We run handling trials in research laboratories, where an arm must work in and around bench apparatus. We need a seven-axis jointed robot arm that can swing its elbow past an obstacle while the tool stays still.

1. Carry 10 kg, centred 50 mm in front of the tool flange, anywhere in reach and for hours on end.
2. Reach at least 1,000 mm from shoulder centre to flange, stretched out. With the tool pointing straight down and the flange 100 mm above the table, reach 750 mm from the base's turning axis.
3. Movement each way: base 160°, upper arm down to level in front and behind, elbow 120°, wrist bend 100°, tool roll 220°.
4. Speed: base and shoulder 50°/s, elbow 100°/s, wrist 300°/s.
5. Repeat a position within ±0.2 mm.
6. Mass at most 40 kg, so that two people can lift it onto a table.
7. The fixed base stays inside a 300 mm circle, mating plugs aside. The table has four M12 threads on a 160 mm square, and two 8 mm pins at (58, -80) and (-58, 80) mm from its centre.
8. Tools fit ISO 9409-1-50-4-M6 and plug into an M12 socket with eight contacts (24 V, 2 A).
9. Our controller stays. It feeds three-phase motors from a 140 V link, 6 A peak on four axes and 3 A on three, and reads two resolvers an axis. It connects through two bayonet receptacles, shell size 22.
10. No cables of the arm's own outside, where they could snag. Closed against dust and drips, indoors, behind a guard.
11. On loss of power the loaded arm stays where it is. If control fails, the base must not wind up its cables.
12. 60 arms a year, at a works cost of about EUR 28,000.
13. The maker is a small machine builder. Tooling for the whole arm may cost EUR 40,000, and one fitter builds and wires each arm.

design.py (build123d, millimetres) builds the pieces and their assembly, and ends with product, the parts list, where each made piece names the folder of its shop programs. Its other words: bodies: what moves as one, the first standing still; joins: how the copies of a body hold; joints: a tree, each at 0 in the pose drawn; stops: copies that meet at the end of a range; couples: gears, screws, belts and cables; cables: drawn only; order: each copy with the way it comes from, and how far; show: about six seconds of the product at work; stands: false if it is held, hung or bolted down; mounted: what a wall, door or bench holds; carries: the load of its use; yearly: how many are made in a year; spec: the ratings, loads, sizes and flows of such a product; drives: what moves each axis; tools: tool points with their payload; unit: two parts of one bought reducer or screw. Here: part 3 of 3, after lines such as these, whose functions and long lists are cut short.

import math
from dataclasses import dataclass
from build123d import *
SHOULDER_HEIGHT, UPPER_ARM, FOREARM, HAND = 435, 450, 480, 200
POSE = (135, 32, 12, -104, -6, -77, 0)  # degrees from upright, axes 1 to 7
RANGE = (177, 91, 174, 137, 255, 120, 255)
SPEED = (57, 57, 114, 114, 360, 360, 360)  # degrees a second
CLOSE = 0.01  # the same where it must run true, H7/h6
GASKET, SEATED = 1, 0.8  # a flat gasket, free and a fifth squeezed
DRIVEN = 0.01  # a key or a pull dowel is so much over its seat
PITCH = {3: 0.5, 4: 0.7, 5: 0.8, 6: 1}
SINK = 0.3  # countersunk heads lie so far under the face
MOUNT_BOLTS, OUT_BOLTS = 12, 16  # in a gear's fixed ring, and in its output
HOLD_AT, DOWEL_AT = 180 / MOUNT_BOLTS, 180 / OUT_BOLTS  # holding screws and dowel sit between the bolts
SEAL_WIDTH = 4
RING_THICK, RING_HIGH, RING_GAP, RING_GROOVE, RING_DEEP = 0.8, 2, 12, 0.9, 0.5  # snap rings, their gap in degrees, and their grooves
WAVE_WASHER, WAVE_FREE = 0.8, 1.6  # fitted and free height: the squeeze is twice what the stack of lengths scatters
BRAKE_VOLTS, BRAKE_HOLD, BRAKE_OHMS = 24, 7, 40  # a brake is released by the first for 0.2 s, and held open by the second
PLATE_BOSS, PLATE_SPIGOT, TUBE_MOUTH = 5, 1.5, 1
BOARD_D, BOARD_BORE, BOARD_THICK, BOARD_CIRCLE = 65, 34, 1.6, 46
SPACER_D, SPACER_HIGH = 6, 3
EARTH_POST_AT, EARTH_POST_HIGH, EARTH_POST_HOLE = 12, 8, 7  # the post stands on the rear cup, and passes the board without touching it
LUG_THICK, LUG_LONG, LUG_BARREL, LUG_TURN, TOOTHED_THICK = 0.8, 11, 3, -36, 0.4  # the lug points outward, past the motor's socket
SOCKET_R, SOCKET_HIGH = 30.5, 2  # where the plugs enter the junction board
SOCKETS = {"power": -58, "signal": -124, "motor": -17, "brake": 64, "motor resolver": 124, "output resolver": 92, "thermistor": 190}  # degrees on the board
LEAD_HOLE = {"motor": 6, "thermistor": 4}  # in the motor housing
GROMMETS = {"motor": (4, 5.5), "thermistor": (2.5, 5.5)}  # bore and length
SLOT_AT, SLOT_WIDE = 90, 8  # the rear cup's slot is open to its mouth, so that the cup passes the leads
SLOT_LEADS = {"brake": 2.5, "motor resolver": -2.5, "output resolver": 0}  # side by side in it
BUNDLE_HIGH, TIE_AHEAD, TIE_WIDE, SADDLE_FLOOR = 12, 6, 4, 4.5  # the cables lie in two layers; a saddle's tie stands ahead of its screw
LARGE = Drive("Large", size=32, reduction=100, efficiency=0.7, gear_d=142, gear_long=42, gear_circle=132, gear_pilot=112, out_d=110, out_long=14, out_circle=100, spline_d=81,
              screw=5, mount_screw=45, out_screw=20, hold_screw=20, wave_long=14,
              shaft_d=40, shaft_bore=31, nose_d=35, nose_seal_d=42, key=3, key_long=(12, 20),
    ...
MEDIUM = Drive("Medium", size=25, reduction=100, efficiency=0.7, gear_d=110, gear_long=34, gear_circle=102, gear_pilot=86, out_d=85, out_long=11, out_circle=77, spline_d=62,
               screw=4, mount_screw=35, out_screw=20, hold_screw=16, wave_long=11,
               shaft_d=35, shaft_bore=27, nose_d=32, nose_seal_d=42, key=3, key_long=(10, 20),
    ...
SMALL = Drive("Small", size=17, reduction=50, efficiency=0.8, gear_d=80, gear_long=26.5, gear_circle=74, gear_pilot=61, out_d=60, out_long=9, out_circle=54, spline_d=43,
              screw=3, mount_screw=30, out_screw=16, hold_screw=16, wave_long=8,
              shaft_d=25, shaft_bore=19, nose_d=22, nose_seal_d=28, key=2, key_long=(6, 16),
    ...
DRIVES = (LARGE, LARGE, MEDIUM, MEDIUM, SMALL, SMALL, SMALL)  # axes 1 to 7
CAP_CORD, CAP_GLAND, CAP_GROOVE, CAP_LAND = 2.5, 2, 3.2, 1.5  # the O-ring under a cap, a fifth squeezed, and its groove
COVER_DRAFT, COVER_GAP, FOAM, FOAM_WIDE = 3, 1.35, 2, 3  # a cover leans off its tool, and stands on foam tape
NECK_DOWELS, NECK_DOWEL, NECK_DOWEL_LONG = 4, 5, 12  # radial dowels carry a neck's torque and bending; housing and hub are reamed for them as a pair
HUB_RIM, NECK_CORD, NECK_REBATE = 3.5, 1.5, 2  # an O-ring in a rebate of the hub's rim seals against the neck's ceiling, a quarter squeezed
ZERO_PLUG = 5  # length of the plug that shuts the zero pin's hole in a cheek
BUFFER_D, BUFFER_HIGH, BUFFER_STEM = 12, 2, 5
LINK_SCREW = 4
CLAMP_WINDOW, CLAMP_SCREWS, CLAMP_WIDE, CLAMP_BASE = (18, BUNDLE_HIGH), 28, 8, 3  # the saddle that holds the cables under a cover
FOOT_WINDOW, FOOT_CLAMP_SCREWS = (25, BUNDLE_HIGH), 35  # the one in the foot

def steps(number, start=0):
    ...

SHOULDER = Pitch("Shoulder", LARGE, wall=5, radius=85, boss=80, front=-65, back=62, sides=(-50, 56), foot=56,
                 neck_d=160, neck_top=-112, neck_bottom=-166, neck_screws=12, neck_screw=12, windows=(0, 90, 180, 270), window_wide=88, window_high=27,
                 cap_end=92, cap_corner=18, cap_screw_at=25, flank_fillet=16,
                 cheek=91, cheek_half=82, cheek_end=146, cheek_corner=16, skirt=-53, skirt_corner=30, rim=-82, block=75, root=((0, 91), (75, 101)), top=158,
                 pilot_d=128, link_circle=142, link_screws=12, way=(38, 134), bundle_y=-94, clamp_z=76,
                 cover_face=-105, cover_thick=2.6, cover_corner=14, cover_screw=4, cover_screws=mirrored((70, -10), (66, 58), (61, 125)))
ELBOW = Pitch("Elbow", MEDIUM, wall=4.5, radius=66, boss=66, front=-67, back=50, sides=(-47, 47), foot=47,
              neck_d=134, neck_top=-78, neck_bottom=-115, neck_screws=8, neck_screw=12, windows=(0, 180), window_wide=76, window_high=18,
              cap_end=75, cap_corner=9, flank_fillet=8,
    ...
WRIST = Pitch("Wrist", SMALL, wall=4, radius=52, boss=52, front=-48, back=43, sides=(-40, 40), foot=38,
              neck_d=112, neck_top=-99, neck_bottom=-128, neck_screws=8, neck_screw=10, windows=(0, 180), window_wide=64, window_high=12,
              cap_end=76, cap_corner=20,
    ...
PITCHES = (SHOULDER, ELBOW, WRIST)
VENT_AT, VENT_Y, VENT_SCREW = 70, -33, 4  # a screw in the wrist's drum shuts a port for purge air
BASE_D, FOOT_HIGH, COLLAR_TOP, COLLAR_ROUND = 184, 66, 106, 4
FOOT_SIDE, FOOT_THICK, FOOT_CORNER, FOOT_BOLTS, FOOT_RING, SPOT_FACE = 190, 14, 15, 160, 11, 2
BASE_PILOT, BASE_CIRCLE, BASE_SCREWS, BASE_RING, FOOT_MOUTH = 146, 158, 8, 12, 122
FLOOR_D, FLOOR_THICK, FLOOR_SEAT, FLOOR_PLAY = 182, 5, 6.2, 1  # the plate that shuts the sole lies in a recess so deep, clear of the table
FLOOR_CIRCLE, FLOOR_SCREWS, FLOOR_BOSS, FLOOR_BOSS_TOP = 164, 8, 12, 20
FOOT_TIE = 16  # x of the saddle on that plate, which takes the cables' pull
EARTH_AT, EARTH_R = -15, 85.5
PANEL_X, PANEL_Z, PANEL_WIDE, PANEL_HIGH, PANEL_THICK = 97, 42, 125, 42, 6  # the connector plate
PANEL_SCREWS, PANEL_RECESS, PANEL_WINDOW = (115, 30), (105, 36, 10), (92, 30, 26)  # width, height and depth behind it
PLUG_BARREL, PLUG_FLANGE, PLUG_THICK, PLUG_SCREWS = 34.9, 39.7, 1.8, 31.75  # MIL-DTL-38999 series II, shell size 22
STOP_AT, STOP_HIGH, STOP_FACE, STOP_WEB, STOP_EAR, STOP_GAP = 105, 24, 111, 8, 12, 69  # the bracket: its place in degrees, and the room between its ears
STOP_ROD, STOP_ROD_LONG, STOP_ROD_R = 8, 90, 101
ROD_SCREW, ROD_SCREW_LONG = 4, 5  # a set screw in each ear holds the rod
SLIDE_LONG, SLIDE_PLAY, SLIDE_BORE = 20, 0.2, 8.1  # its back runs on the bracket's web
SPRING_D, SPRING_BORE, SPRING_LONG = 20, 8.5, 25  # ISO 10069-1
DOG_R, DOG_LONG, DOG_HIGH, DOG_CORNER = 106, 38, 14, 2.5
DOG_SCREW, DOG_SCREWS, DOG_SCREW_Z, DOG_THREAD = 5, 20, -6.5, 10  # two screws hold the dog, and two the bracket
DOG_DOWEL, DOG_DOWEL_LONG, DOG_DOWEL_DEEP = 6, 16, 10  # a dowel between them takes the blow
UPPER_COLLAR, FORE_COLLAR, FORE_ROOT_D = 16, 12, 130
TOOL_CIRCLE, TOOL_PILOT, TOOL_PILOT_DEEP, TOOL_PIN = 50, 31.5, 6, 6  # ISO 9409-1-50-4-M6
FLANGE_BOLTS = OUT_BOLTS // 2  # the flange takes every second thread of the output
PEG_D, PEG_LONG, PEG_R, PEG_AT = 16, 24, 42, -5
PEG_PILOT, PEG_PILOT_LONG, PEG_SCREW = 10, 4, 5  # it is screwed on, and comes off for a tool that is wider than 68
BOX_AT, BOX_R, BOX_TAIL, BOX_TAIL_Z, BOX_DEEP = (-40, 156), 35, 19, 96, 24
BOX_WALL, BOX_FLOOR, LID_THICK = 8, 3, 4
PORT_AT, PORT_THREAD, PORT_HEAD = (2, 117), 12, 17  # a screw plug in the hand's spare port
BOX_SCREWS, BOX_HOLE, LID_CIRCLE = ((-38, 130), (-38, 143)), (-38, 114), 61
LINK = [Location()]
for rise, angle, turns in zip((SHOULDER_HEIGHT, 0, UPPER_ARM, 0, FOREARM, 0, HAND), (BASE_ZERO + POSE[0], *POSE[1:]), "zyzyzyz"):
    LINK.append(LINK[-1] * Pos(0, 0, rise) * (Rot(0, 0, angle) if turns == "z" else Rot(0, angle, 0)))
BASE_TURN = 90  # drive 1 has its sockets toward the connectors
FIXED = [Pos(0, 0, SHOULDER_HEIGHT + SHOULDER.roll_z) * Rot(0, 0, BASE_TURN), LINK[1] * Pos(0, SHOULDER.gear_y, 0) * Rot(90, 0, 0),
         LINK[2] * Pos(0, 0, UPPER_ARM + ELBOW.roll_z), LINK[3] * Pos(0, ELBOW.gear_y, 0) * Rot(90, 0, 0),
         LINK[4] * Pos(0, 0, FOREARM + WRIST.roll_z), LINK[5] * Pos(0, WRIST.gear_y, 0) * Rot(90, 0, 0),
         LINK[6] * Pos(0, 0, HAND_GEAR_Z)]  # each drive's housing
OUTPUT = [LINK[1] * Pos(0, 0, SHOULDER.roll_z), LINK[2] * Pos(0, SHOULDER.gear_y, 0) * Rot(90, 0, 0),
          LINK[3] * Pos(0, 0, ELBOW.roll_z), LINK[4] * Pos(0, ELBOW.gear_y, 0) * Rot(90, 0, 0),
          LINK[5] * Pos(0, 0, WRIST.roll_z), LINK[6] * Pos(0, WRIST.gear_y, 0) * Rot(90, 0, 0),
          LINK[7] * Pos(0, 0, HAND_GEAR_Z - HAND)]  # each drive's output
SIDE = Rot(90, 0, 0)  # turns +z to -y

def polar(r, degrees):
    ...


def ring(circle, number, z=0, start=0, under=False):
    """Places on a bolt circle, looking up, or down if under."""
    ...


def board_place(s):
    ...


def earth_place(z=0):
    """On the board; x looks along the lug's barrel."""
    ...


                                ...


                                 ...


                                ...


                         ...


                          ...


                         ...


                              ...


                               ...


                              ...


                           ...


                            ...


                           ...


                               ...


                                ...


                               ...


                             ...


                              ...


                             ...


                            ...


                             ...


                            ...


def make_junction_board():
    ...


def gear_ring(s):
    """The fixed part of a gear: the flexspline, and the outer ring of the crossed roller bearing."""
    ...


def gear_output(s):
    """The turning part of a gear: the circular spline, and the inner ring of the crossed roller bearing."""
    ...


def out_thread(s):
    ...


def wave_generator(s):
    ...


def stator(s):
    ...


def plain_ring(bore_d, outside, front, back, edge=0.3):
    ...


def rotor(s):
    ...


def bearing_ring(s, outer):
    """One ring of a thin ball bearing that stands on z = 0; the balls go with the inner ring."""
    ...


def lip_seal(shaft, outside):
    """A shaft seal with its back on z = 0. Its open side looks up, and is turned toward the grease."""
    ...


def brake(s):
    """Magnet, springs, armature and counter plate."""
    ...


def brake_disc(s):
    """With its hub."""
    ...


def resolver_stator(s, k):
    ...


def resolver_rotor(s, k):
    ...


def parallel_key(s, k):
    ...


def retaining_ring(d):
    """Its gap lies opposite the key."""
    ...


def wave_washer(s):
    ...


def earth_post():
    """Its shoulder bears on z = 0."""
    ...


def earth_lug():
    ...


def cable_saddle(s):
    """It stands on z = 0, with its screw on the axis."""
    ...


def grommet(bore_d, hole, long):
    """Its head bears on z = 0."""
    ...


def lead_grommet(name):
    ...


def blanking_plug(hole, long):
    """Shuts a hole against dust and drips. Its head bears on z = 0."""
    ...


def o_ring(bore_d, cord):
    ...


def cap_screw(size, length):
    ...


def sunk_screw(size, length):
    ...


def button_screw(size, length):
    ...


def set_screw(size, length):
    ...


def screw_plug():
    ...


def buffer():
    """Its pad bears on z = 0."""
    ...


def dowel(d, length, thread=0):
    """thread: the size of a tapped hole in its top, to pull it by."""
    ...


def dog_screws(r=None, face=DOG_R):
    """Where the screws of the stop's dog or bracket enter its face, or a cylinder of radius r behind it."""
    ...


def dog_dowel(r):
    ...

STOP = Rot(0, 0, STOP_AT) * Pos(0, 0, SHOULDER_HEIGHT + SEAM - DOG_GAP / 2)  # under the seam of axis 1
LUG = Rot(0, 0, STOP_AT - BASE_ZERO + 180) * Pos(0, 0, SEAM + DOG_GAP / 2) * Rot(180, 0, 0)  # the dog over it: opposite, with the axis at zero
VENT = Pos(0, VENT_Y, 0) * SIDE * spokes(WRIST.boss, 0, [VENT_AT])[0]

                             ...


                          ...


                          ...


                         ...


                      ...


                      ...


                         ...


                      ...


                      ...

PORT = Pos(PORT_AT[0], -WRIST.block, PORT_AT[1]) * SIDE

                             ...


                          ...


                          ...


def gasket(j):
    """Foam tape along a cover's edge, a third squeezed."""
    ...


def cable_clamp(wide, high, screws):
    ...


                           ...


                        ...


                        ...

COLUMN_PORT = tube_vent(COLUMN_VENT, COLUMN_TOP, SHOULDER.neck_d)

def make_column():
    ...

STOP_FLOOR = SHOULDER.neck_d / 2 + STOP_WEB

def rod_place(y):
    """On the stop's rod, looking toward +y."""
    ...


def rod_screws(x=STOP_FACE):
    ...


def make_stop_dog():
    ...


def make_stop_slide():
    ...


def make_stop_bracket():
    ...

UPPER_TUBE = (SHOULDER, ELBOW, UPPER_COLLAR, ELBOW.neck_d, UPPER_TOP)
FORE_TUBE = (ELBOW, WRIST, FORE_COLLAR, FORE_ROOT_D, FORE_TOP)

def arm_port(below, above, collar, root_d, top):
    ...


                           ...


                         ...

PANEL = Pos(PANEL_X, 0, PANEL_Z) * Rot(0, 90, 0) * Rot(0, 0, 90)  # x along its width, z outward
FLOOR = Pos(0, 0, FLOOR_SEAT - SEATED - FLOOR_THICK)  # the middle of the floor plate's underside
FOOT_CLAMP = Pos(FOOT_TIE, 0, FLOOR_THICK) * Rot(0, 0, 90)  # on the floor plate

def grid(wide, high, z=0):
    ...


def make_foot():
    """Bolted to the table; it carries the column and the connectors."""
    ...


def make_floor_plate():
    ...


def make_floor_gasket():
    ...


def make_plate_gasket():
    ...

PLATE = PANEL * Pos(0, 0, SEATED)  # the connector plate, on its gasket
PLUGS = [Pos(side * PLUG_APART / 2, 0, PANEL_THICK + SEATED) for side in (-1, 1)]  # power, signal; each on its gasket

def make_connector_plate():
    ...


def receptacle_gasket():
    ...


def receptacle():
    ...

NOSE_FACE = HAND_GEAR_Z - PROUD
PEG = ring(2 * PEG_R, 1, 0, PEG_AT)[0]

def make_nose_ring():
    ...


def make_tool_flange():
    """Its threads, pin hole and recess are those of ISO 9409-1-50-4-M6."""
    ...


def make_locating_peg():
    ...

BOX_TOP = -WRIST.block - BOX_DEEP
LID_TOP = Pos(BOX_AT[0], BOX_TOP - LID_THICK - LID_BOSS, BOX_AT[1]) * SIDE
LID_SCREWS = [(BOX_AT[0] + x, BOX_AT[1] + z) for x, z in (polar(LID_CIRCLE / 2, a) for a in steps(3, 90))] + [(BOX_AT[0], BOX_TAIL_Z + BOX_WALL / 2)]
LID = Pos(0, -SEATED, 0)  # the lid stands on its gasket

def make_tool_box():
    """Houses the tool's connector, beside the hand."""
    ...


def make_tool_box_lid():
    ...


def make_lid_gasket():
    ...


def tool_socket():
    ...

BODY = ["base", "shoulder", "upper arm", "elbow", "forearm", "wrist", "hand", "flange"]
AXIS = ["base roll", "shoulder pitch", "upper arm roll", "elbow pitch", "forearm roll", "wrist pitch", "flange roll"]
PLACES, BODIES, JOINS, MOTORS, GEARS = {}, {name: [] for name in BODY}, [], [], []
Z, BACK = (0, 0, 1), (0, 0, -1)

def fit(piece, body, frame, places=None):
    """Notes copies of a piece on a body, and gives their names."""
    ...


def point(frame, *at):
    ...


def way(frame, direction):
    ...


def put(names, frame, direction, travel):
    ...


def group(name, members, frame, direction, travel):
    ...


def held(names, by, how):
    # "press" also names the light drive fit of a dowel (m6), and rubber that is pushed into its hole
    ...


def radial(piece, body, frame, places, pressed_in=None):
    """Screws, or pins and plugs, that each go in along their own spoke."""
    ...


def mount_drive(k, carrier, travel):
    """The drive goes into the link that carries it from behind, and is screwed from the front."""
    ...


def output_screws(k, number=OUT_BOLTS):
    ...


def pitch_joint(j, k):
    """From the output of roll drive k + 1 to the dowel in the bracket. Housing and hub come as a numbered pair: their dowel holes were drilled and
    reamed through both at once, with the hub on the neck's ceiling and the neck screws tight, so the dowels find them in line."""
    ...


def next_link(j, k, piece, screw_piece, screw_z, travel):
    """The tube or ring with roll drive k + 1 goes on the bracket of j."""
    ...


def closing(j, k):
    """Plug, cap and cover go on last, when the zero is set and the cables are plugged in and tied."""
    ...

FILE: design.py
def base_stop():
    """The bracket goes on the column and takes the slide, its springs and the rod; the dog goes on the neck."""
    out, lug, seat = (1, 0, 0), LINK[1] * LUG, DOG_SCREW + 0.5
    pin = dog_dowel(SHOULDER.neck_d / 2 - DOG_DOWEL_DEEP + 0.5)
    springs = [rod_place(side * (STOP_GAP + SLIDE_LONG) / 4 - SPRING_LONG / 2) for side in (1, -1)]
    return [*radial("Stop dowel", BODY[0], STOP, [pin], ["Column-1"]),
            put(fit("Stop bracket", BODY[0], STOP), STOP, out, 25),
            put(fit("Stop screw", BODY[0], STOP, dog_screws(face=STOP_FLOOR - seat)), STOP, out, 45),
            put(fit("Stop slide", BODY[0], STOP), STOP, out, 30),
            put(fit("Stop spring", BODY[0], STOP, springs), STOP, out, 30),
            put(fit("Stop rod", BODY[0], STOP * rod_place(-STOP_ROD_LONG / 2)), STOP, (0, 1, 0), 100),
            put(fit("Rod screw", BODY[0], STOP, rod_screws(STOP_ROD_R + (STOP_ROD - CLOSE) / 2 + ROD_SCREW_LONG)), STOP, out, 20),
            *radial("Stop dowel", BODY[1], lug, [pin], ["Shoulder hub-1"]),
            put(fit("Stop dog", BODY[1], lug), lug, out, 15),
            put(fit("Stop lug screw", BODY[1], lug, dog_screws(face=DOG_R - seat)), lug, out, 45)]


def foot_floor():
    """It shuts the sole when the cables are laid in the foot and tied to it."""
    body, clamp = BODY[0], FLOOR * FOOT_CLAMP
    return [*group("floor", [{"put": fit("Floor plate", body, FLOOR)}, put(fit("Foot clamp", body, clamp), clamp, Z, 10),
                             put(fit("Clamp screw", body, clamp, ring(FOOT_CLAMP_SCREWS, 2, CLAMP_BASE)), clamp, Z, 20),
                             put(fit("Floor gasket", body, FLOOR * Pos(0, 0, FLOOR_THICK)), FLOOR, Z, 20)], FLOOR, BACK, 30),
            put(fit("Floor screw", body, FLOOR, ring(FLOOR_CIRCLE, FLOOR_SCREWS, SINK, under=True)), FLOOR, BACK, 20)]


def base():
    body, floor = BODY[0], LINK[0]
    column = fit("Column", body, floor)
    return [*mount_drive(0, column, 220),
            put(held(fit("Base dowel", body, floor, ring(BASE_CIRCLE, 1, FOOT_HIGH - 6, 180)), column, "press"), floor, BACK, 20),
            put(fit("Foot", body, floor), floor, BACK, 25),
            put(fit("Base screw", body, floor, ring(BASE_CIRCLE, BASE_SCREWS, FOOT_HIGH - FOOT_RING + SPOT_FACE, 180 / BASE_SCREWS, under=True)), floor, BACK, 90),
            put(fit("Earth washer", body, floor, ring(2 * EARTH_R, 1, COLLAR_TOP, EARTH_AT)), floor, Z, 5),
            put(fit("Earth screw", body, floor, ring(2 * EARTH_R, 1, COLLAR_TOP + 1, EARTH_AT)), floor, Z, 20),
            *group("connectors", [{"put": fit("Connector plate", body, PLATE)},
                                  put(fit("Receptacle gasket", body, PLATE, [plug * Pos(0, 0, -SEATED) for plug in PLUGS]), PANEL, Z, 5),
                                  put(fit("Power receptacle", body, PLATE * PLUGS[0]) + fit("Signal receptacle", body, PLATE * PLUGS[1]), PANEL, Z, 20),
                                  put(fit("Receptacle screw", body, PLATE, [plug * p for plug in PLUGS for p in grid(PLUG_SCREWS, PLUG_SCREWS, PLUG_THICK)]), PANEL, Z, 30),
                                  put(fit("Plate gasket", body, PLATE * Pos(0, 0, -GASKET)), PANEL, BACK, 12)], PANEL, Z, 20),
            put(fit("Plate screw", body, PLATE, grid(*PANEL_SCREWS, PANEL_THICK)), PANEL, Z, 35),
            *foot_floor()]


def hand():
    flange, box, side = fit("Tool flange", BODY[7], LINK[7]), fit("Tool box", BODY[6], LINK[6]), (0, -1, 0)
    lid_y = BOX_TOP - LID_THICK
    return [put(held(fit("Tube plug", BODY[7], OUTPUT[6] * Pos(0, 0, SMALL.plate + PLATE_BOSS)), ["Small cable tube-3"], "press"), LINK[7], Z, 12),
            put(flange, LINK[7], Z, 25),
            output_screws(6, FLANGE_BOLTS),
            put(fit("Locating peg", BODY[7], LINK[7] * PEG), LINK[7], Z, 10),
            *radial("Peg screw", BODY[7], LINK[7], [PEG * Pos(0, 0, PEG_LONG - PEG_SCREW - 0.5)]),
            *radial("Port plug", BODY[6], LINK[6], [PORT]),
            put(box, LINK[6], side, 35),
            put(fit("Box screw", BODY[6], LINK[6], [Pos(x, -WRIST.block - BOX_FLOOR, z) * SIDE for x, z in BOX_SCREWS]), LINK[6], side, 40),
            put(held(fit("Tool grommet", BODY[6], LINK[6] * Pos(BOX_HOLE[0], -WRIST.block - BOX_FLOOR, BOX_HOLE[1]) * SIDE), box, "press"), LINK[6], side, 35),
            put(fit("Lid gasket", BODY[6], LINK[6]), LINK[6], side, 10),
            put(fit("Tool box lid", BODY[6], LINK[6] * LID), LINK[6], side, 10),
            put(fit("Lid screw", BODY[6], LINK[6] * LID, [Pos(x, lid_y + SINK, z) * SIDE for x, z in LID_SCREWS]), LINK[6], side, 20),
            put(fit("Tool socket", BODY[6], LINK[6] * LID * LID_TOP), LINK[6], side, 15)]


def vents():
    ports = (("Vent screw", 5, VENT), ("Vent screw", 0, COLUMN_PORT), ("Flush vent screw", 2, arm_port(*UPPER_TUBE) * Pos(0, 0, -SINK)),
             ("Vent screw", 4, arm_port(*FORE_TUBE)))
    return [step for piece, k, place in ports for step in radial(piece, BODY[k], LINK[k], [place])]


ORDER = [{"group": "base", "steps": base()}, {"put": ["@base"]},
         *pitch_joint(SHOULDER, 0), *next_link(SHOULDER, 2, "Upper arm tube", "Upper arm screw", SHOULDER.top + UPPER_COLLAR, 190),
         *pitch_joint(ELBOW, 2), *next_link(ELBOW, 4, "Forearm tube", "Forearm screw", ELBOW.top + FORE_COLLAR, 175),
         *pitch_joint(WRIST, 4), *next_link(WRIST, 6, "Nose ring", "Nose screw", NOSE_FACE - LINK_SCREW - 0.5, 30),
         *hand(), *base_stop(), *closing(SHOULDER, 0), *closing(ELBOW, 2), *closing(WRIST, 4), *vents()]

# ---------------------------------------------------------------- cables
# They are robot cables rated for a twist of 360 degrees a metre, with fluoropolymer cores under a served screen. Power: three phases and earth, and a pair
# for the brake. Signal: six twisted pairs, for the shared excitation, four resolver windings and the thermistor.
# The bundle is tied before and after every joint. The free length between two ties keeps it under that twist at the ends of each range:
# it lies in a coil before each roll joint, and in a bow behind each pitch drive and a loop under its cover.
BEND = 3.2  # radius of a bend, in cable diameters
SIGNAL_D, TOOL_D, LEAD_D, EARTH_D = 4.3, 3.8, 2, 1.6
LANES = {2: (9.6, 0), 3: (6.6, -3.7), 4: (6.6, 3.7), 5: (2.15, 3.7), 6: (2.15, -3.7), 7: (4.3, 0)}  # of each axis' signal cable in the bundle; power mirrors them
PINS = [(0, 0), *(polar(5.2, a) for a in steps(6)), (0, -9)]  # where the cables leave a receptacle
LOOP_WIDE = 29
COIL_STEP = 30  # degrees from corner to corner
FOOT_LAY = FLOOR_SEAT - SEATED + CLAMP_BASE + BUNDLE_HIGH / 2  # height of the bundle's middle in the foot's tie
FOOT_COIL = (28, 28, 270, FOOT_LAY, 44)  # radius, y at which it begins, degrees, first and last height


@dataclass
class Bundle:
    """The middle of the cables' way through a pitch joint, by corners (y, z)."""
    housing: tuple  # from the roll drive below
    saddle_from: float  # y from which it runs along the rear cup
    behind: float  # how far behind the cup it turns into the drive
    loop: float  # how far the loop under the cover hangs below the axis
    side: float  # how far its side rises above the axis
    window: float  # z at which it passes the cheek
    entry: tuple = ()  # on to the coil in the next link
    coil: tuple = ()
    link: tuple = ()  # from there to the next roll drive

BUNDLES = {"Shoulder": Bundle(((0, -134), (-24, -104), (22, -72)), 33, 20, 40, 0, 118, (), (24, 0, 360, 118, 140), ((28, 140), (28, 174), (0, 204))),
           "Elbow": Bundle(((0, -94), (-8, -77)), 14, 20.5, 42, 20, 152, ((-50, 152), (-18, 160)), (20, 0, 1080, 160, 202), ((23, 202), (23, 227), (0, 247))),
           "Wrist": Bundle(((0, -108), (-16, -82)), 19.5, 23.5, 34, 21, 67)}


def cable(d, finish, corners):
    """Straight runs between corners (body, frame, x, y, z), with a round bend at each."""
    spots = [(body, Vector(point(frame, *at))) for body, frame, *at in corners]
    runs = [(b - a).normalized() for (_, a), (_, b) in zip(spots, spots[1:])]
    through = [(*spots[0], runs[0])]
    for (body, corner), before, after in zip(spots[1:], runs, runs[1:]):
        reach = BEND * d * math.tan(math.radians(before.get_angle(after)) / 2)
        through += [(body, corner - before * reach, before), (body, corner + after * reach, after)]
    through.append((*spots[-1], runs[-1]))
    return {"d": d, "finish": finish, "through": [[body, [round(v, 2) for v in at], [round(v, 4) for v in to]] for body, at, to in through]}


def on_board(k, *at):
    return BODY[k], FIXED[k] * board_place(DRIVES[k]), *at


def at_socket(k, socket, r, z=BOARD_THICK + SOCKET_HIGH, skew=0):
    """A corner in line with a socket of the junction board of axis k + 1."""
    return on_board(k, *polar(r, SOCKETS[socket] + skew), z)


def beside(line, n):
    """The inner corners of a line that runs n to the left of the given one."""
    runs = [(Vector(b) - Vector(a)).normalized() for a, b in zip(line, line[1:])]
    shifts = [(before + after) * n / (1 + before.dot(after)) for before, after in zip(runs, runs[1:])]
    return [(y - shift.Y, z + shift.X) for (y, z), shift in zip(line[1:], shifts)]


def coil(x, n, radius, y, degrees, first, last):
    """The corners of a cable in a rising coil, which turns left from a run along +y."""
    count, r = degrees // COIL_STEP, (radius + x) / math.cos(math.radians(COIL_STEP / 2))
    spots = [polar(r, COIL_STEP * (k + 0.5)) for k in range(count)]
    return [(u - radius, v + y, first + n + (last - first) * k / (count - 1)) for k, (u, v) in enumerate(spots)]


def trunk(axis, socket, d):
    """From a receptacle in the foot, through the hollow of every joint on the way, to the junction board of that axis; axis 8 is the tool's socket."""
    k, side = axis - 1, -1 if socket == "power" else 1
    lane, n = LANES.get(axis, (0, 0))
    x, plug, near = side * lane, PLATE * PLUGS[side > 0], SOCKET_R + BEND * d + 1.5
    corners = [(BODY[0], plug, *PINS[k], -14), (BODY[0], plug, *PINS[k], -32)]
    below, turn = LINK[0] * Rot(0, 0, BASE_TURN), PANEL_Z
    way_on = [(below, x, -FOOT_TIE - 16, FOOT_LAY + n), *((below, *at) for at in coil(x, n, *FOOT_COIL)), (LINK[0], x, -n, FOOT_COIL[-1] + n)]
    for r, j in zip((0, 2, 4), PITCHES):
        if k == r:
            level = ((FIXED[k] * board_place(DRIVES[k])).inverse() * below * Pos(0, 0, turn + n)).position.Z
            cheek = [(BODY[k], below, x, PITCHES[r // 2 - 1].inner + 2, turn + n)] if r else []
            return corners + cheek + [at_socket(k, socket, near, level), at_socket(k, socket, near), at_socket(k, socket, SOCKET_R)]
        s, way_in = j.drive, BUNDLES[j.name]
        low, behind = -s.cup_d / 2 - s.saddle[1] - BUNDLE_HIGH / 2, j.gear_y - s.back + way_in.behind
        *bow, up, into = beside([(0, j.roll_z), *way_in.housing, (way_in.saddle_from, low), (behind, low), (behind, 0), (0, 0)], n)
        corners += [(BODY[r], *at) for at in way_on] + [(BODY[r + 1], LINK[r + 1], x, *at) for at in bow]
        if k == r + 1:
            return corners + [(BODY[k], LINK[k], x, j.gear_y - s.resolver_z[1] + 1.5, low + n), at_socket(k, socket, near, skew=8 * side), at_socket(k, socket, SOCKET_R)]
        n, below, turn = -n, LINK[r + 2], way_in.window
        bottom, out = lane - way_in.loop, x + side * LOOP_WIDE
        corners += [(BODY[r + 1], LINK[r + 1], x, *at) for at in (up, into)]
        corners += [(BODY[r + 2], below, u, j.bundle_y - n, z)
                    for u, z in ((x, n), (x, bottom), (out, bottom), (out, way_in.side), (x, j.clamp_z - 10), (x, turn + n))]
        if way_in.coil:
            entry, link = beside([(j.bundle_y, turn), *way_in.entry, (0, way_in.coil[-2])], n), beside([(0, way_in.coil[-1]), *way_in.link, (0, UPPER_ARM)], n)
            way_on = [(below, *at) for at in (*((x, *at) for at in entry), *coil(x, n, *way_in.coil), *((x, *at) for at in link))]
    if axis == 7:
        return corners + [at_socket(k, socket, SOCKET_R + 9), at_socket(k, socket, SOCKET_R)]
    inside, mid = WRIST.wall - WRIST.block + 13, -WRIST.block - BOX_FLOOR - 10.5
    return corners + [(BODY[6], below, *at) for at in ((0, inside, turn + 7), (0, inside, BOX_HOLE[1] - 12), (BOX_HOLE[0], inside, BOX_HOLE[1]), (BOX_HOLE[0], mid, BOX_HOLE[1]),
                                                       (BOX_AT[0], mid, BOX_AT[1]), (BOX_AT[0], (LID * LID_TOP).position.Y + 5, BOX_AT[1]))]


def lead(k, name):
    """From a winding, out through its wall and back to its socket."""
    s = DRIVES[k]
    d, (start, z, wall) = s.lead if name == "motor" else LEAD_D, s.leads[name]
    level, out = s.back - SPACER_HIGH - z, max(wall, SOCKET_R + 1.5) + BEND * d + 0.5
    angle = SLOT_AT - math.degrees(SLOT_LEADS[name] / wall) if name in SLOT_LEADS else SOCKETS[name]
    return cable(d, "orange rubber" if name == "motor" else "grey rubber",
                 [on_board(k, *polar(start, angle), level), on_board(k, *polar(out, angle), level), at_socket(k, name, out), at_socket(k, name, SOCKET_R)])


def earth_core(k):
    """From the lug on the earth post into the power cable, just before its plug."""
    barrel = [(earth_place(EARTH_POST_HIGH - SPACER_HIGH + LUG_THICK - LUG_BARREL / 2) * Pos(LUG_LONG + on, 0, 0)).position for on in (0, 5.5)]
    return cable(EARTH_D, "#7fb31f rubber", [*(on_board(k, *at) for at in barrel), at_socket(k, "motor", SOCKET_R + 6, 0.5, -5), at_socket(k, "power", SOCKET_R + 5)])


def copies(name, piece):
    return [place * piece for place in PLACES[name]]


if __name__ == "__main__":
    assembly = Compound(children=[
        *copies("Foot", make_foot()),  # Foot
        *copies("Column", make_column()),  # Column
        *copies("Floor plate", make_floor_plate()),  # Floor plate
        *copies("Floor gasket", make_floor_gasket()),  # Floor gasket
        *copies("Plate gasket", make_plate_gasket()),  # Plate gasket
        *copies("Lid gasket", make_lid_gasket()),  # Lid gasket
        *copies("Connector plate", make_connector_plate()),  # Connector plate
        *copies("Shoulder hub", make_shoulder_hub()),  # Shoulder hub
        *copies("Shoulder housing", make_shoulder_housing()),  # Shoulder housing
        *copies("Shoulder cap", make_shoulder_cap()),  # Shoulder cap
        *copies("Shoulder bracket", make_shoulder_bracket()),  # Shoulder bracket
        *copies("Shoulder cover", make_shoulder_cover()),  # Shoulder cover
        *copies("Upper arm tube", make_upper_arm_tube()),  # Upper arm tube
        *copies("Elbow hub", make_elbow_hub()),  # Elbow hub
        *copies("Elbow housing", make_elbow_housing()),  # Elbow housing
        *copies("Elbow cap", make_elbow_cap()),  # Elbow cap
        *copies("Elbow bracket", make_elbow_bracket()),  # Elbow bracket
        *copies("Elbow cover", make_elbow_cover()),  # Elbow cover
        *copies("Forearm tube", make_forearm_tube()),  # Forearm tube
        *copies("Wrist hub", make_wrist_hub()),  # Wrist hub
        *copies("Wrist housing", make_wrist_housing()),  # Wrist housing
        *copies("Wrist cap", make_wrist_cap()),  # Wrist cap
        *copies("Wrist bracket", make_wrist_bracket()),  # Wrist bracket
        *copies("Wrist cover", make_wrist_cover()),  # Wrist cover
        *copies("Nose ring", make_nose_ring()),  # Nose ring
        *copies("Tool flange", make_tool_flange()),  # Tool flange
        *copies("Locating peg", make_locating_peg()),  # Locating peg
        *copies("Stop dog", make_stop_dog()),  # Stop dog
        *copies("Stop slide", make_stop_slide()),  # Stop slide
        *copies("Stop bracket", make_stop_bracket()),  # Stop bracket
        *copies("Tool box", make_tool_box()),  # Tool box
        *copies("Tool box lid", make_tool_box_lid()),  # Tool box lid
        *copies("Junction board", make_junction_board()),  # Junction board
        *copies("Large motor housing", make_large_motor_housing()),  # Large motor housing
        *copies("Large shield", make_large_shield()),  # Large shield
        *copies("Large rotor shaft", make_large_rotor_shaft()),  # Large rotor shaft
        *copies("Large rear cup", make_large_rear_cup()),  # Large rear cup
        *copies("Large output plate", make_large_output_plate()),  # Large output plate
        *copies("Large cable tube", make_large_cable_tube()),  # Large cable tube
        *copies("Large tube bush", make_large_tube_bush()),  # Large tube bush
        *copies("Large gear ring", gear_ring(LARGE)),  # Large gear ring
        *copies("Large gear output", gear_output(LARGE)),  # Large gear output
        *copies("Large wave generator", wave_generator(LARGE)),  # Large wave generator
        *copies("Large stator", stator(LARGE)),  # Large stator
        *copies("Large rotor", rotor(LARGE)),  # Large rotor
        *copies("Large bearing inner ring", bearing_ring(LARGE, False)),  # Large bearing inner ring
        *copies("Large bearing outer ring", bearing_ring(LARGE, True)),  # Large bearing outer ring
        *copies("Large wave washer", wave_washer(LARGE)),  # Large wave washer
        *copies("Large brake", brake(LARGE)),  # Large brake
        *copies("Large brake disc", brake_disc(LARGE)),  # Large brake disc
        *copies("Large motor resolver stator", resolver_stator(LARGE, 0)),  # Large motor resolver stator
        *copies("Large motor resolver rotor", resolver_rotor(LARGE, 0)),  # Large motor resolver rotor
        *copies("Large output resolver stator", resolver_stator(LARGE, 1)),  # Large output resolver stator
        *copies("Large output resolver rotor", resolver_rotor(LARGE, 1)),  # Large output resolver rotor
        *copies("Large shaft seal", lip_seal(LARGE.shaft_d, LARGE.seal_d)),  # Large shaft seal
        *copies("Large output seal", lip_seal(LARGE.out_d, LARGE.out_seal_d)),  # Large output seal
        *copies("Large front O-ring", o_ring(LARGE.rings[0], LARGE.cord)),  # Large front O-ring
        *copies("Large back O-ring", o_ring(LARGE.rings[1], LARGE.cord)),  # Large back O-ring
        *copies("Large nose seal", lip_seal(LARGE.nose_d, LARGE.nose_seal_d)),  # Large nose seal
        *copies("Large output dowel", dowel(LARGE.screw, LARGE.dowel_long)),  # Large output dowel
        *copies("Large ring dowel", dowel(LARGE.screw, LARGE.ring_dowel)),  # Large ring dowel
        *copies("Large front key", parallel_key(LARGE, 0)),  # Large front key
        *copies("Large rear key", parallel_key(LARGE, 1)),  # Large rear key
        *copies("Large shaft ring", retaining_ring(LARGE.seat_d)),  # Large shaft ring
        *copies("Large bearing ring", retaining_ring(LARGE.shaft_d)),  # Large bearing ring
        *copies("Large tube ring", retaining_ring(LARGE.tube_d)),  # Large tube ring
        *copies("Large cable saddle", cable_saddle(LARGE)),  # Large cable saddle
        *copies("Large holding screw", cap_screw(LARGE.screw, LARGE.hold_screw)),  # Large holding screw
        *copies("Large mounting screw", cap_screw(LARGE.screw, LARGE.mount_screw)),  # Large mounting screw
        *copies("Large output screw", cap_screw(LARGE.screw, LARGE.out_screw)),  # Large output screw
        *copies("Medium motor housing", make_medium_motor_housing()),  # Medium motor housing
        *copies("Medium shield", make_medium_shield()),  # Medium shield
        *copies("Medium rotor shaft", make_medium_rotor_shaft()),  # Medium rotor shaft
        *copies("Medium rear cup", make_medium_rear_cup()),  # Medium rear cup
        *copies("Medium output plate", make_medium_output_plate()),  # Medium output plate
        *copies("Medium cable tube", make_medium_cable_tube()),  # Medium cable tube
        *copies("Medium tube bush", make_medium_tube_bush()),  # Medium tube bush
        *copies("Medium gear ring", gear_ring(MEDIUM)),  # Medium gear ring
        *copies("Medium gear output", gear_output(MEDIUM)),  # Medium gear output
        *copies("Medium wave generator", wave_generator(MEDIUM)),  # Medium wave generator
        *copies("Medium stator", stator(MEDIUM)),  # Medium stator
        *copies("Medium rotor", rotor(MEDIUM)),  # Medium rotor
        *copies("Medium bearing inner ring", bearing_ring(MEDIUM, False)),  # Medium bearing inner ring
        *copies("Medium bearing outer ring", bearing_ring(MEDIUM, True)),  # Medium bearing outer ring
        *copies("Medium wave washer", wave_washer(MEDIUM)),  # Medium wave washer
        *copies("Medium brake", brake(MEDIUM)),  # Medium brake
        *copies("Medium brake disc", brake_disc(MEDIUM)),  # Medium brake disc
        *copies("Medium motor resolver stator", resolver_stator(MEDIUM, 0)),  # Medium motor resolver stator
        *copies("Medium motor resolver rotor", resolver_rotor(MEDIUM, 0)),  # Medium motor resolver rotor
        *copies("Medium output resolver stator", resolver_stator(MEDIUM, 1)),  # Medium output resolver stator
        *copies("Medium output resolver rotor", resolver_rotor(MEDIUM, 1)),  # Medium output resolver rotor
        *copies("Medium shaft seal", lip_seal(MEDIUM.shaft_d, MEDIUM.seal_d)),  # Medium shaft seal
        *copies("Medium output seal", lip_seal(MEDIUM.out_d, MEDIUM.out_seal_d)),  # Medium output seal
        *copies("Medium front O-ring", o_ring(MEDIUM.rings[0], MEDIUM.cord)),  # Medium front O-ring
        *copies("Medium back O-ring", o_ring(MEDIUM.rings[1], MEDIUM.cord)),  # Medium back O-ring
        *copies("Medium nose seal", lip_seal(MEDIUM.nose_d, MEDIUM.nose_seal_d)),  # Medium nose seal
        *copies("Medium output dowel", dowel(MEDIUM.screw, MEDIUM.dowel_long)),  # Medium output dowel
        *copies("Medium ring dowel", dowel(MEDIUM.screw, MEDIUM.ring_dowel)),  # Medium ring dowel
        *copies("Medium front key", parallel_key(MEDIUM, 0)),  # Medium front key
        *copies("Medium rear key", parallel_key(MEDIUM, 1)),  # Medium rear key
        *copies("Medium shaft ring", retaining_ring(MEDIUM.seat_d)),  # Medium shaft ring
        *copies("Medium bearing ring", retaining_ring(MEDIUM.shaft_d)),  # Medium bearing ring
        *copies("Medium tube ring", retaining_ring(MEDIUM.tube_d)),  # Medium tube ring
        *copies("Medium cable saddle", cable_saddle(MEDIUM)),  # Medium cable saddle
        *copies("Medium holding screw", cap_screw(MEDIUM.screw, MEDIUM.hold_screw)),  # Medium holding screw
        *copies("Medium mounting screw", cap_screw(MEDIUM.screw, MEDIUM.mount_screw)),  # Medium mounting screw
        *copies("Medium output screw", cap_screw(MEDIUM.screw, MEDIUM.out_screw)),  # Medium output screw
        *copies("Small motor housing", make_small_motor_housing()),  # Small motor housing
        *copies("Small shield", make_small_shield()),  # Small shield
        *copies("Small rotor shaft", make_small_rotor_shaft()),  # Small rotor shaft
        *copies("Small rear cup", make_small_rear_cup()),  # Small rear cup
        *copies("Small output plate", make_small_output_plate()),  # Small output plate
        *copies("Small cable tube", make_small_cable_tube()),  # Small cable tube
        *copies("Small tube bush", make_small_tube_bush()),  # Small tube bush
        *copies("Small gear ring", gear_ring(SMALL)),  # Small gear ring
        *copies("Small gear output", gear_output(SMALL)),  # Small gear output
        *copies("Small wave generator", wave_generator(SMALL)),  # Small wave generator
        *copies("Small stator", stator(SMALL)),  # Small stator
        *copies("Small rotor", rotor(SMALL)),  # Small rotor
        *copies("Small bearing inner ring", bearing_ring(SMALL, False)),  # Small bearing inner ring
        *copies("Small bearing outer ring", bearing_ring(SMALL, True)),  # Small bearing outer ring
        *copies("Small wave washer", wave_washer(SMALL)),  # Small wave washer
        *copies("Small brake", brake(SMALL)),  # Small brake
        *copies("Small brake disc", brake_disc(SMALL)),  # Small brake disc
        *copies("Small motor resolver stator", resolver_stator(SMALL, 0)),  # Small motor resolver stator
        *copies("Small motor resolver rotor", resolver_rotor(SMALL, 0)),  # Small motor resolver rotor
        *copies("Small output resolver stator", resolver_stator(SMALL, 1)),  # Small output resolver stator
        *copies("Small output resolver rotor", resolver_rotor(SMALL, 1)),  # Small output resolver rotor
        *copies("Small shaft seal", lip_seal(SMALL.shaft_d, SMALL.seal_d)),  # Small shaft seal
        *copies("Small output seal", lip_seal(SMALL.out_d, SMALL.out_seal_d)),  # Small output seal
        *copies("Small front O-ring", o_ring(SMALL.rings[0], SMALL.cord)),  # Small front O-ring
        *copies("Small back O-ring", o_ring(SMALL.rings[1], SMALL.cord)),  # Small back O-ring
        *copies("Small nose seal", lip_seal(SMALL.nose_d, SMALL.nose_seal_d)),  # Small nose seal
        *copies("Small output dowel", dowel(SMALL.screw, SMALL.dowel_long)),  # Small output dowel
        *copies("Small ring dowel", dowel(SMALL.screw, SMALL.ring_dowel)),  # Small ring dowel
        *copies("Small front key", parallel_key(SMALL, 0)),  # Small front key
        *copies("Small rear key", parallel_key(SMALL, 1)),  # Small rear key
        *copies("Small shaft ring", retaining_ring(SMALL.seat_d)),  # Small shaft ring
        *copies("Small bearing ring", retaining_ring(SMALL.shaft_d)),  # Small bearing ring
        *copies("Small tube ring", retaining_ring(SMALL.tube_d)),  # Small tube ring
        *copies("Small cable saddle", cable_saddle(SMALL)),  # Small cable saddle
        *copies("Small holding screw", cap_screw(SMALL.screw, SMALL.hold_screw)),  # Small holding screw
        *copies("Small mounting screw", cap_screw(SMALL.screw, SMALL.mount_screw)),  # Small mounting screw
        *copies("Small output screw", cap_screw(SMALL.screw, SMALL.out_screw)),  # Small output screw
        *copies("Brake screw", sunk_screw(3, 12)),  # Brake screw
        *copies("Cup screw", cap_screw(3, 12)),  # Cup screw
        *copies("Board spacer", plain_ring(3.3, SPACER_D, SPACER_HIGH, 0, 0)),  # Board spacer
        *copies("Board screw", cap_screw(3, 10)),  # Board screw
        *copies("Earth post", earth_post()),  # Earth post
        *copies("Earth lug", earth_lug()),  # Earth lug
        *copies("Lug washer", plain_ring(3.2, 6, TOOTHED_THICK, 0, 0)),  # Lug washer
        *copies("Lug screw", button_screw(3, 6)),  # Lug screw
        *copies("Saddle screw", sunk_screw(3, 10)),  # Saddle screw
        *copies("Shoulder neck screw", sunk_screw(LARGE.screw, SHOULDER.neck_screw)),  # Shoulder neck screw
        *copies("Elbow neck screw", sunk_screw(MEDIUM.screw, ELBOW.neck_screw)),  # Elbow neck screw
        *copies("Wrist neck screw", sunk_screw(SMALL.screw, WRIST.neck_screw)),  # Wrist neck screw
        *copies("Neck dowel", dowel(NECK_DOWEL + DRIVEN, NECK_DOWEL_LONG, 3)),  # Neck dowel
        *copies("Link dowel", dowel(LINK_SCREW, 12)),  # Link dowel
        *copies("Upper arm screw", cap_screw(LINK_SCREW, 25)),  # Upper arm screw
        *copies("Forearm screw", cap_screw(LINK_SCREW, 20)),  # Forearm screw
        *copies("Nose screw", cap_screw(LINK_SCREW, 20)),  # Nose screw
        *copies("Cap screw", button_screw(3, 5)),  # Cap screw
        *copies("Cover screw", button_screw(4, 10)),  # Cover screw
        *copies("Wrist cover screw", button_screw(3, 8)),  # Wrist cover screw
        *copies("Shoulder gasket", gasket(SHOULDER)),  # Shoulder gasket
        *copies("Elbow gasket", gasket(ELBOW)),  # Elbow gasket
        *copies("Wrist gasket", gasket(WRIST)),  # Wrist gasket
        *copies("Shoulder cap O-ring", o_ring(2 * SHOULDER.cap_ring_r, CAP_CORD)),  # Shoulder cap O-ring
        *copies("Elbow cap O-ring", o_ring(2 * ELBOW.cap_ring_r, CAP_CORD)),  # Elbow cap O-ring
        *copies("Wrist cap O-ring", o_ring(2 * WRIST.cap_ring_r, CAP_CORD)),  # Wrist cap O-ring
        *copies("Shoulder neck O-ring", o_ring(SHOULDER.neck_ring_d, NECK_CORD)),  # Shoulder neck O-ring
        *copies("Elbow neck O-ring", o_ring(ELBOW.neck_ring_d, NECK_CORD)),  # Elbow neck O-ring
        *copies("Wrist neck O-ring", o_ring(WRIST.neck_ring_d, NECK_CORD)),  # Wrist neck O-ring
        *copies("Shoulder zero plug", blanking_plug(SHOULDER.drive.screw, ZERO_PLUG)),  # Shoulder zero plug
        *copies("Elbow zero plug", blanking_plug(ELBOW.drive.screw, ZERO_PLUG)),  # Elbow zero plug
        *copies("Wrist zero plug", blanking_plug(WRIST.drive.screw, ZERO_PLUG)),  # Wrist zero plug
        *copies("Buffer", buffer()),  # Buffer
        *copies("Stop screw", cap_screw(DOG_SCREW, 12)),  # Stop screw
        *copies("Stop lug screw", cap_screw(DOG_SCREW, 35)),  # Stop lug screw
        *copies("Stop dowel", dowel(DOG_DOWEL + DRIVEN, DOG_DOWEL_LONG, 4)),  # Stop dowel
        *copies("Stop rod", dowel(STOP_ROD - CLOSE, STOP_ROD_LONG)),  # Stop rod
        *copies("Rod screw", set_screw(ROD_SCREW, ROD_SCREW_LONG)),  # Rod screw
        *copies("Stop spring", plain_ring(SPRING_BORE, SPRING_D, SPRING_LONG, 0, 0)),  # Stop spring
        *copies("Vent screw", button_screw(VENT_SCREW, 6)),  # Vent screw
        *copies("Flush vent screw", sunk_screw(VENT_SCREW, 8)),  # Flush vent screw
        *copies("Port plug", screw_plug()),  # Port plug
        *copies("Peg screw", cap_screw(PEG_SCREW, 30)),  # Peg screw
        *copies("Cable clamp", cable_clamp(*CLAMP_WINDOW, CLAMP_SCREWS)),  # Cable clamp
        *copies("Foot clamp", cable_clamp(*FOOT_WINDOW, FOOT_CLAMP_SCREWS)),  # Foot clamp
        *copies("Floor screw", sunk_screw(4, 12)),  # Floor screw
        *copies("Tube plug", blanking_plug(SMALL.tube_bore, 8)),  # Tube plug
        *copies("Clamp screw", cap_screw(3, 8)),  # Clamp screw
        *copies("Motor grommet", lead_grommet("motor")),  # Motor grommet
        *copies("Thermistor grommet", lead_grommet("thermistor")),  # Thermistor grommet
        *copies("Tool grommet", grommet(6, 10, 8)),  # Tool grommet
        *copies("Base dowel", dowel(6, 14)),  # Base dowel
        *copies("Base screw", cap_screw(6, 20)),  # Base screw
        *copies("Earth washer", plain_ring(5.3, 10, 0, 1, 0)),  # Earth washer
        *copies("Earth screw", cap_screw(5, 8)),  # Earth screw
        *copies("Power receptacle", receptacle()),  # Power receptacle
        *copies("Signal receptacle", receptacle()),  # Signal receptacle
        *copies("Receptacle gasket", receptacle_gasket()),  # Receptacle gasket
        *copies("Receptacle screw", cap_screw(3, 8)),  # Receptacle screw
        *copies("Plate screw", cap_screw(4, 16)),  # Plate screw
        *copies("Box screw", cap_screw(3, 8)),  # Box screw
        *copies("Lid screw", sunk_screw(3, 10)),  # Lid screw
        *copies("Tool socket", tool_socket()),  # Tool socket
    ])

WHITE, BLACK, BRIGHT, DARK_STEEL = "#ecebe6 paint", "black anodised", "aluminium", "blackened steel"
CAST, BAR = "aluminium A356", "aluminium 6061-T6"  # the foundry treats the castings to T6 before they are machined
ACETAL, TOUGH, RUBBER = "acetal (POM)", "alloy steel 42CrMo4", "rubber NBR"


def made(material, finish, *names):
    return {name: {"folder": name.lower().replace(" ", "_"), "material": material, "finish": finish} for name in names}


def threads(size, places, depth):
    return [{"male": False, "d": size, "pitch": PITCH[size], "from": point(p, 0, 0, 0), "to": point(p, 0, 0, -depth)} for p in places]


def drive_pieces(s, grams):
    """grams: gear ring, gear output, wave generator, stator, rotor, brake, one resolver."""
    def unit(name, material, finish, weight=None, **more):
        return {"bought": name, "material": material, "finish": finish, **({"grams": weight} if weight else {}), **more}

    gear = f"strain wave reducer size {s.size}, {s.reduction}:1, hollow shaft, with crossed roller output bearing"
    motor = f"frameless AC servo motor {s.stator_d} mm, stack {s.stack}, {s.motor_nm} N m, with a thermistor in its winding"
    holding = f"spring-applied brake {s.brake_d} mm, {s.brake_nm} N m, {BRAKE_OHMS} ohm, released by {BRAKE_VOLTS} V for 0.2 s and held open by {BRAKE_HOLD} V"
    bearing = f"thin ball bearing {s.bearing}-ZZ, {s.shaft_d}x{s.bearing_d}x{s.bearing_wide}"
    bought = {
        "gear ring": unit(gear, "steel", DARK_STEEL, grams[0], threads=threads(s.screw, ring(s.gear_circle, 2, -s.gear_long, HOLD_AT, True), 2.5 * s.screw)),
        "gear output": unit(gear, "steel", "steel", grams[1], threads=threads(s.screw, ring(s.out_circle, OUT_BOLTS), out_thread(s))),
        "wave generator": unit(gear, "steel", "steel", grams[2]),
        "stator": unit(motor, "steel", "copper", grams[3]),
        "rotor": unit(motor, "steel", DARK_STEEL, grams[4]),
        "brake": unit(holding, "steel", "zinc steel", grams[5], threads=threads(3, ring(s.brake_circle, 3, s.brake_z, 30), 8)),
        "brake disc": unit(holding, "steel", DARK_STEEL, grams[5] // 5),
        "bearing inner ring": unit(bearing, "bearing steel 100Cr6", "steel"),
        "bearing outer ring": unit(bearing, "bearing steel 100Cr6", "steel"),
        "wave washer": unit(f"wave washer for bearing {s.bearing}, {WAVE_FREE} free", "spring steel", DARK_STEEL, flexible=True),
        "shaft seal": unit(f"shaft seal {s.shaft_d}x{s.seal_d}x{SEAL_WIDTH}", "rubber NBR", "black rubber"),
        "output seal": unit(f"shaft seal {s.out_d}x{s.out_seal_d}x{SEAL_WIDTH}", "rubber NBR", "black rubber"),
        "nose seal": unit(f"shaft seal {s.nose_d}x{s.nose_seal_d}x{SEAL_WIDTH}", "rubber NBR", "black rubber"),
        **{f"{kind} key": unit(f"parallel key DIN 6885 A {s.key}x{s.key}x{long}", "steel C45", "steel") for kind, long in zip(("front", "rear"), s.key_long)},
        **{f"{kind} ring": unit(f"flat wire snap ring for a shaft of {d}, {RING_THICK} thick", "spring steel", DARK_STEEL, flexible=True)
           for kind, d in (("shaft", s.seat_d), ("bearing", s.shaft_d), ("tube", s.tube_d))},
        "cable saddle": unit(f"nylon tie mount for M3, {s.saddle[1]} high, with its tie round {s.saddle[0]} x {BUNDLE_HIGH}", "PA6", "white plastic"),
        "front O-ring": {"bought": f"ORING {s.rings[0]}x{s.cord}"},
        "back O-ring": {"bought": f"ORING {s.rings[1]}x{s.cord}"},
        "output dowel": {"bought": f"ISO2338 {s.screw}x{s.dowel_long}"},
        "ring dowel": {"bought": f"ISO2338 {s.screw}x{s.ring_dowel}"},
        "holding screw": {"bought": f"ISO4762 M{s.screw}x{s.hold_screw}"},
        "mounting screw": {"bought": f"ISO4762 M{s.screw}x{s.mount_screw}"},
        "output screw": {"bought": f"ISO4762 M{s.screw}x{s.out_screw}"}}
    for kind, d in zip(("motor", "output"), s.resolver_d):
        bought[f"{kind} resolver stator"] = unit(f"frameless resolver {d} mm, 7 V 10 kHz, stator", "steel", "copper", grams[6])
        bought[f"{kind} resolver rotor"] = unit(f"frameless resolver {d} mm, lobed ring", "steel", "steel", grams[6] // 2)
    return {**made(BAR, BRIGHT, *(f"{s.name} {kind}" for kind in ("motor housing", "shield", "rear cup", "output plate"))),
            **made(BAR, "grey anodised", f"{s.name} cable tube"), **made(ACETAL, "white plastic", f"{s.name} tube bush"),
            **made("steel C45", "steel", f"{s.name} rotor shaft"), **{f"{s.name} {kind}": entry for kind, entry in bought.items()}}


# The arm is closed against dust and drips: the machined faces at the links' spigots and the output plates go together with flange sealant
# Screws that clamp metal are fitted with thread locker, except those that carry the earth, which have toothed washers; the black ones are of class 12.9 and the stainless ones A2-80
# Cover screws and wrist cover screws go in dry and lightly, and are held by a nylon patch to DIN 267-28: no liquid may touch the ABS covers
SCREWS = {"Brake screw": "ISO10642 M3x12", "Cup screw": "ISO4762 M3x12", "Board screw": "ISO4762 M3x10", "Lug screw": "ISO7380 M3x6", "Saddle screw": "ISO10642 M3x10",
          "Stop screw": "ISO4762 M5x12", "Stop lug screw": "ISO4762 M5x35", "Rod screw": f"ISO4026 M{ROD_SCREW}x{ROD_SCREW_LONG}",
          "Vent screw": "ISO7380 M4x6", "Flush vent screw": "ISO10642 M4x8", "Peg screw": "ISO4762 M5x30",
          **{f"{j.name} cap O-ring": f"ORING {2 * j.cap_ring_r:g}x{CAP_CORD}" for j in PITCHES},
          **{f"{j.name} neck O-ring": f"ORING {j.neck_ring_d:g}x{NECK_CORD}" for j in PITCHES},
          **{f"{j.name} neck screw": f"ISO10642 M{j.drive.screw}x{j.neck_screw}" for j in PITCHES},
          "Link dowel": "ISO2338 4x12", "Upper arm screw": "ISO4762 M4x25", "Forearm screw": "ISO4762 M4x20", "Nose screw": "ISO4762 M4x20",
          "Cap screw": "ISO7380 M3x5", "Cover screw": "ISO7380 M4x10", "Wrist cover screw": "ISO7380 M3x8", "Base dowel": "ISO2338 6x14",
          "Base screw": "ISO4762 M6x20", "Earth screw": "ISO4762 M5x8",
          "Clamp screw": "ISO4762 M3x8", "Floor screw": "ISO10642 M4x12", "Receptacle screw": "ISO4762 M3x8", "Plate screw": "ISO4762 M4x16",
          "Box screw": "ISO4762 M3x8", "Lid screw": "ISO10642 M3x10"}
STAINLESS = ("Elbow neck screw", "Wrist neck screw", "Upper arm screw", "Forearm screw", "Cap screw", "Cover screw", "Wrist cover screw", "Peg screw")
JOINTS = [{"name": AXIS[k], "type": "hinge", "on": BODY[k], "moves": BODY[k + 1], "at": point(FIXED[k], 0, 0, -DRIVES[k].gear_long / 2),
           "axis": way(LINK[k + 1], (0, 1, 0) if k % 2 else Z), "range": [-RANGE[k] - POSE[k], RANGE[k] - POSE[k]]} for k in range(7)]
STOPS = {0: [["Stop dog-1", "Stop slide-1"]] * 2, 3: [[f"Buffer-{n}", "Upper arm tube-1"] for n in (1, 2)], 5: [[f"Buffer-{n}", "Wrist housing-1"] for n in (3, 4)]}

product = {
    "name": "Seven-axis robot arm, 10 kg",
    "yearly": 60,
    "pieces": {
        **made(CAST, WHITE, "Foot", "Column", "Upper arm tube", "Forearm tube", *(f"{j.name} {kind}" for j in PITCHES for kind in ("housing", "bracket"))),
        **made("aluminium 3003-H14", WHITE, *(f"{j.name} cap" for j in PITCHES)),
        **made("ABS", "#ecebe6 plastic", *(f"{j.name} cover" for j in PITCHES)),
        **made(BAR, BLACK, "Connector plate", "Tool flange", "Tool box", "Tool box lid", "Stop bracket", *(f"{j.name} hub" for j in PITCHES)),
        **made(BAR, WHITE, "Nose ring"),
        **made(BAR, BRIGHT, "Floor plate"),
        **made(RUBBER, "black rubber", "Floor gasket", "Plate gasket", "Lid gasket"),
        **made("stainless steel 303", "stainless steel", "Locating peg"),
        **made(TOUGH, DARK_STEEL, "Stop dog", "Stop slide"),
        **made("FR4", "green", "Junction board"),
        **drive_pieces(LARGE, (1360, 1170, 430, 935, 470, 505, 80)),
        **drive_pieces(MEDIUM, (670, 550, 180, 430, 285, 282, 62)),
        **drive_pieces(SMALL, (300, 200, 60, 190, 98, 113, 36)),
        **{name: {"bought": standard} for name, standard in SCREWS.items()},
        **{name: {"bought": SCREWS[name], "material": "stainless steel 304", "finish": "stainless steel"} for name in STAINLESS},
        **{f"{j.name} gasket": {"bought": f"self-adhesive foam tape {FOAM_WIDE} x {FOAM}", "material": "foam", "finish": "#c8c8c4 rubber"} for j in PITCHES},
        "Neck dowel": {"bought": f"pull dowel DIN 7979 D {NECK_DOWEL}x{NECK_DOWEL_LONG}", "material": "steel", "finish": "steel"},
        "Stop dowel": {"bought": f"pull dowel DIN 7979 D {DOG_DOWEL}x{DOG_DOWEL_LONG}", "material": "steel", "finish": "steel"},
        "Stop rod": {"bought": f"hardened precision shaft {STOP_ROD} h6 x {STOP_ROD_LONG}", "material": "bearing steel 100Cr6", "finish": "steel"},
        "Stop spring": {"bought": f"polyurethane buffer ISO 10069-1, {SPRING_D} x {SPRING_BORE} x {SPRING_LONG}, 95 Shore A", "material": "TPU", "finish": "black rubber"},
        **{f"{j.name} zero plug": {"bought": f"blanking plug for a bore of {j.drive.screw}", "material": RUBBER, "finish": "black rubber"} for j in PITCHES},
        "Receptacle gasket": {"bought": f"flange gasket for shell 22, {GASKET} thick", "material": RUBBER, "finish": "black rubber"},
        "Buffer": {"bought": f"push-in polyurethane buffer {BUFFER_D} x {BUFFER_HIGH}, for a hole of {BUFFER_STEM}", "material": "TPU", "finish": "#c8c8c4 rubber"},
        "Port plug": {"bought": "screw plug M12x1 with collar and hexagon socket", "material": "brass C360", "finish": "nickel",
                      "threads": [{"male": True, "d": PORT_THREAD, "pitch": 1, "from": [0, 0, 0], "to": [0, 0, -6]}]},
        "Board spacer": {"bought": f"solder-on spacer for M3, {SPACER_D} x {SPACER_HIGH}", "material": "brass C360", "finish": "tin"},
        "Earth post": {"bought": f"hexagon spacer M3 x {EARTH_POST_HIGH}, male and female", "material": "brass C360", "finish": "nickel",
                       "threads": [{**threads(3, [Location()], 5)[0], "male": True}, *threads(3, [Pos(0, 0, EARTH_POST_HIGH)], 6)]},
        "Earth lug": {"bought": "crimp ring terminal M3, 0.5 to 1 mm2", "material": "copper", "finish": "tin"},
        "Lug washer": {"bought": "toothed lock washer DIN 6797 A 3.2", "material": "spring steel", "finish": "zinc steel"},
        "Earth washer": {"bought": "toothed contact washer for M5", "material": "spring steel", "finish": "zinc steel"},
        "Cable clamp": {"bought": "nylon cable saddle with tie, for a bundle of 18 x 12", "material": "PA6", "finish": "white plastic"},
        "Foot clamp": {"bought": "nylon cable saddle with tie, for a bundle of 25 x 12", "material": "PA6", "finish": "white plastic"},
        "Tube plug": {"bought": "blanking plug for a bore of 14", "material": "rubber NBR", "finish": "black rubber"},
        **{f"{name.capitalize()} grommet": {"bought": f"sleeve grommet {bore_d} x {LEAD_HOLE[name]}, cut to {long}", "material": "rubber NBR", "finish": "black rubber"}
           for name, (bore_d, long) in GROMMETS.items()},
        "Tool grommet": {"bought": "sleeve grommet 6 x 10", "material": "rubber NBR", "finish": "black rubber"},

        "Power receptacle": {"bought": "bayonet receptacle, shell 22, 55 contacts of 7.5 A", "material": "aluminium", "finish": BLACK, "grams": 45},
        "Signal receptacle": {"bought": "bayonet receptacle, shell 22, 100 contacts of 5 A", "material": "aluminium", "finish": BLACK, "grams": 45},
        "Tool socket": {"bought": "M12 panel socket, 8 contacts of 2 A", "material": "aluminium", "finish": BLACK, "grams": 12,
                        "threads": [{"male": True, "d": 12, "pitch": 1, "from": [0, 0, 0], "to": [0, 0, -5]}]}},
    "bodies": BODIES,
    "joins": JOINS,
    # The ranges are the controller's limits. It slows each axis so that the brake alone would stop it short of them, and keeps the turn count of axes 5 and 7 on a battery.
    # Just beyond them axis 1 meets its sprung stop, and elbow and wrist their buffers. The arm works behind a guard: its joints pinch near the ends of their ranges.
    "joints": JOINTS + [{"name": f"motor {k + 1}", "type": "hinge", "on": BODY[k], "moves": f"rotor {k + 1}",
                         "at": point(FIXED[k], 0, 0, DRIVES[k].stack_z), "axis": JOINTS[k]["axis"]} for k in range(7)],
    "stops": [{"joint": AXIS[k], "at": side * RANGE[k] - POSE[k], "between": pair} for k, pairs in STOPS.items() for side, pair in zip((1, -1), pairs)],
    "couples": [{"follows": f"motor {k + 1}", "drive": AXIS[k], "ratio": DRIVES[k].ratio, "between": GEARS[k], "unit": True} for k in range(7)],
    # "rated" is what the motor gives through the gear, or the gear's mean limit if that is less; "peak" is the gear's repeated limit, at which the amplifier limits the current.
    # Level, with 10 kg whose centre is 50 mm from the flange, the arm asks 244 N m of axis 2, 115 of axes 3 and 4, and 29 of the wrist: all under "rated".
    # The brakes hold 404, 182 and 46 N m, 1.6 times that. In a stop the gear's friction adds to them: with a brake a quarter too strong,
    # the gears take 721, 325 and 72 N m at most, under their limits for a stop.
    "drives": [{"joint": AXIS[k], "by": MOTORS[k], "rated": s.rated_nm, "peak": s.peak_nm, "speed": SPEED[k], "brake": True}
               for k, s in enumerate(DRIVES)],
    "tools": [{"on": "Tool flange-1", "at": point(LINK[7], 0, 0, 0), "payload_kg": 10}],
    # The amplifiers, the stop button and its two contactors are in the controller's cabinet (230 V, 1.5 kW), as is the fuse of each rail.
    # A stop cuts the motor and brake rails, and all brakes close.
    # Motor rail: one amplifier an axis, from a 140 V link; 6 A peak on axes 1 to 4, 3 A on 5 to 7. Power receptacle, black cable, board J1, J3, orange lead, stator.
    # Brake rails: 24 V and 7 V, joined by diodes at one switched output an axis. It gives 24 V, 0.6 A for 0.2 s to release the brake, and then holds it open
    # with 7 V, 0.18 A: 1.2 W a coil, 9 W in all. The same black cable, board J1, J4 with its clamp diodes, grey lead, brake coil.
    # Resolver rail: 7 V at 10 kHz, 50 mA each, two inputs an axis. Signal receptacle, blue cable, board J2, J5 and J6, grey leads, motor and output resolver.
    # Thermistors: 5 V, 1 mA, one input an axis, which stops the arm at 120 C. The same blue cable, board J2, J7, grey lead, winding.
    # Screens: that of the signal cable goes on through J2 to those of the resolvers' leads, and is earthed in the cabinet only; that of the power cable ends in the earth lug.
    # Tool rail: 24 V, 2 A and six signals, from the signal receptacle by the green cable to the tool socket.
    # Earth: a core of each black cable, the ring lug under its toothed washer, the earth post, the drive's housing and so its link: metal all the way, and none of it on the board.
    # The earth screw on the column bonds the base.
    "cables": [*(cable(s.cable, "black rubber", trunk(k + 1, "power", s.cable)) for k, s in enumerate(DRIVES)),
               *(cable(SIGNAL_D, "blue rubber", trunk(k + 1, "signal", SIGNAL_D)) for k in range(7)),
               cable(TOOL_D, "green rubber", trunk(8, "signal", TOOL_D)),
               *(lead(k, name) for k, s in enumerate(DRIVES) for name in s.leads), *(earth_core(k) for k in range(7))],
    # The finished cables are threaded as each joint goes on, one plug at a time and end first. The loops under the covers give the length to plug in
    # a roll drive before its link goes on. The gears are greased before they are closed
    "order": ORDER,
    "show": [{"move": {"base roll": -45, "shoulder pitch": -55, "elbow pitch": 25, "wrist pitch": 10}, "seconds": 1.5},
             {"move": {"shoulder pitch": -75, "elbow pitch": 20, "wrist pitch": 30, "flange roll": 90}, "seconds": 1},
             {"move": {"base roll": 35, "shoulder pitch": -40, "upper arm roll": -60, "elbow pitch": 35, "forearm roll": 90, "flange roll": -170}, "seconds": 2.2},
             {"move": {name: 0 for name in AXIS}, "seconds": 1.5}],
    "carries": [{"on": ["Tool flange-1"], "newtons": 100}],
    "stands": False,
    "mounted": ["Foot-1"],
    "spec": {"grams": 40000, "mates": [["Tool flange-1", f"PCD {TOOL_CIRCLE}"], ["Foot-1", f"holes {FOOT_BOLTS}"]]},
}
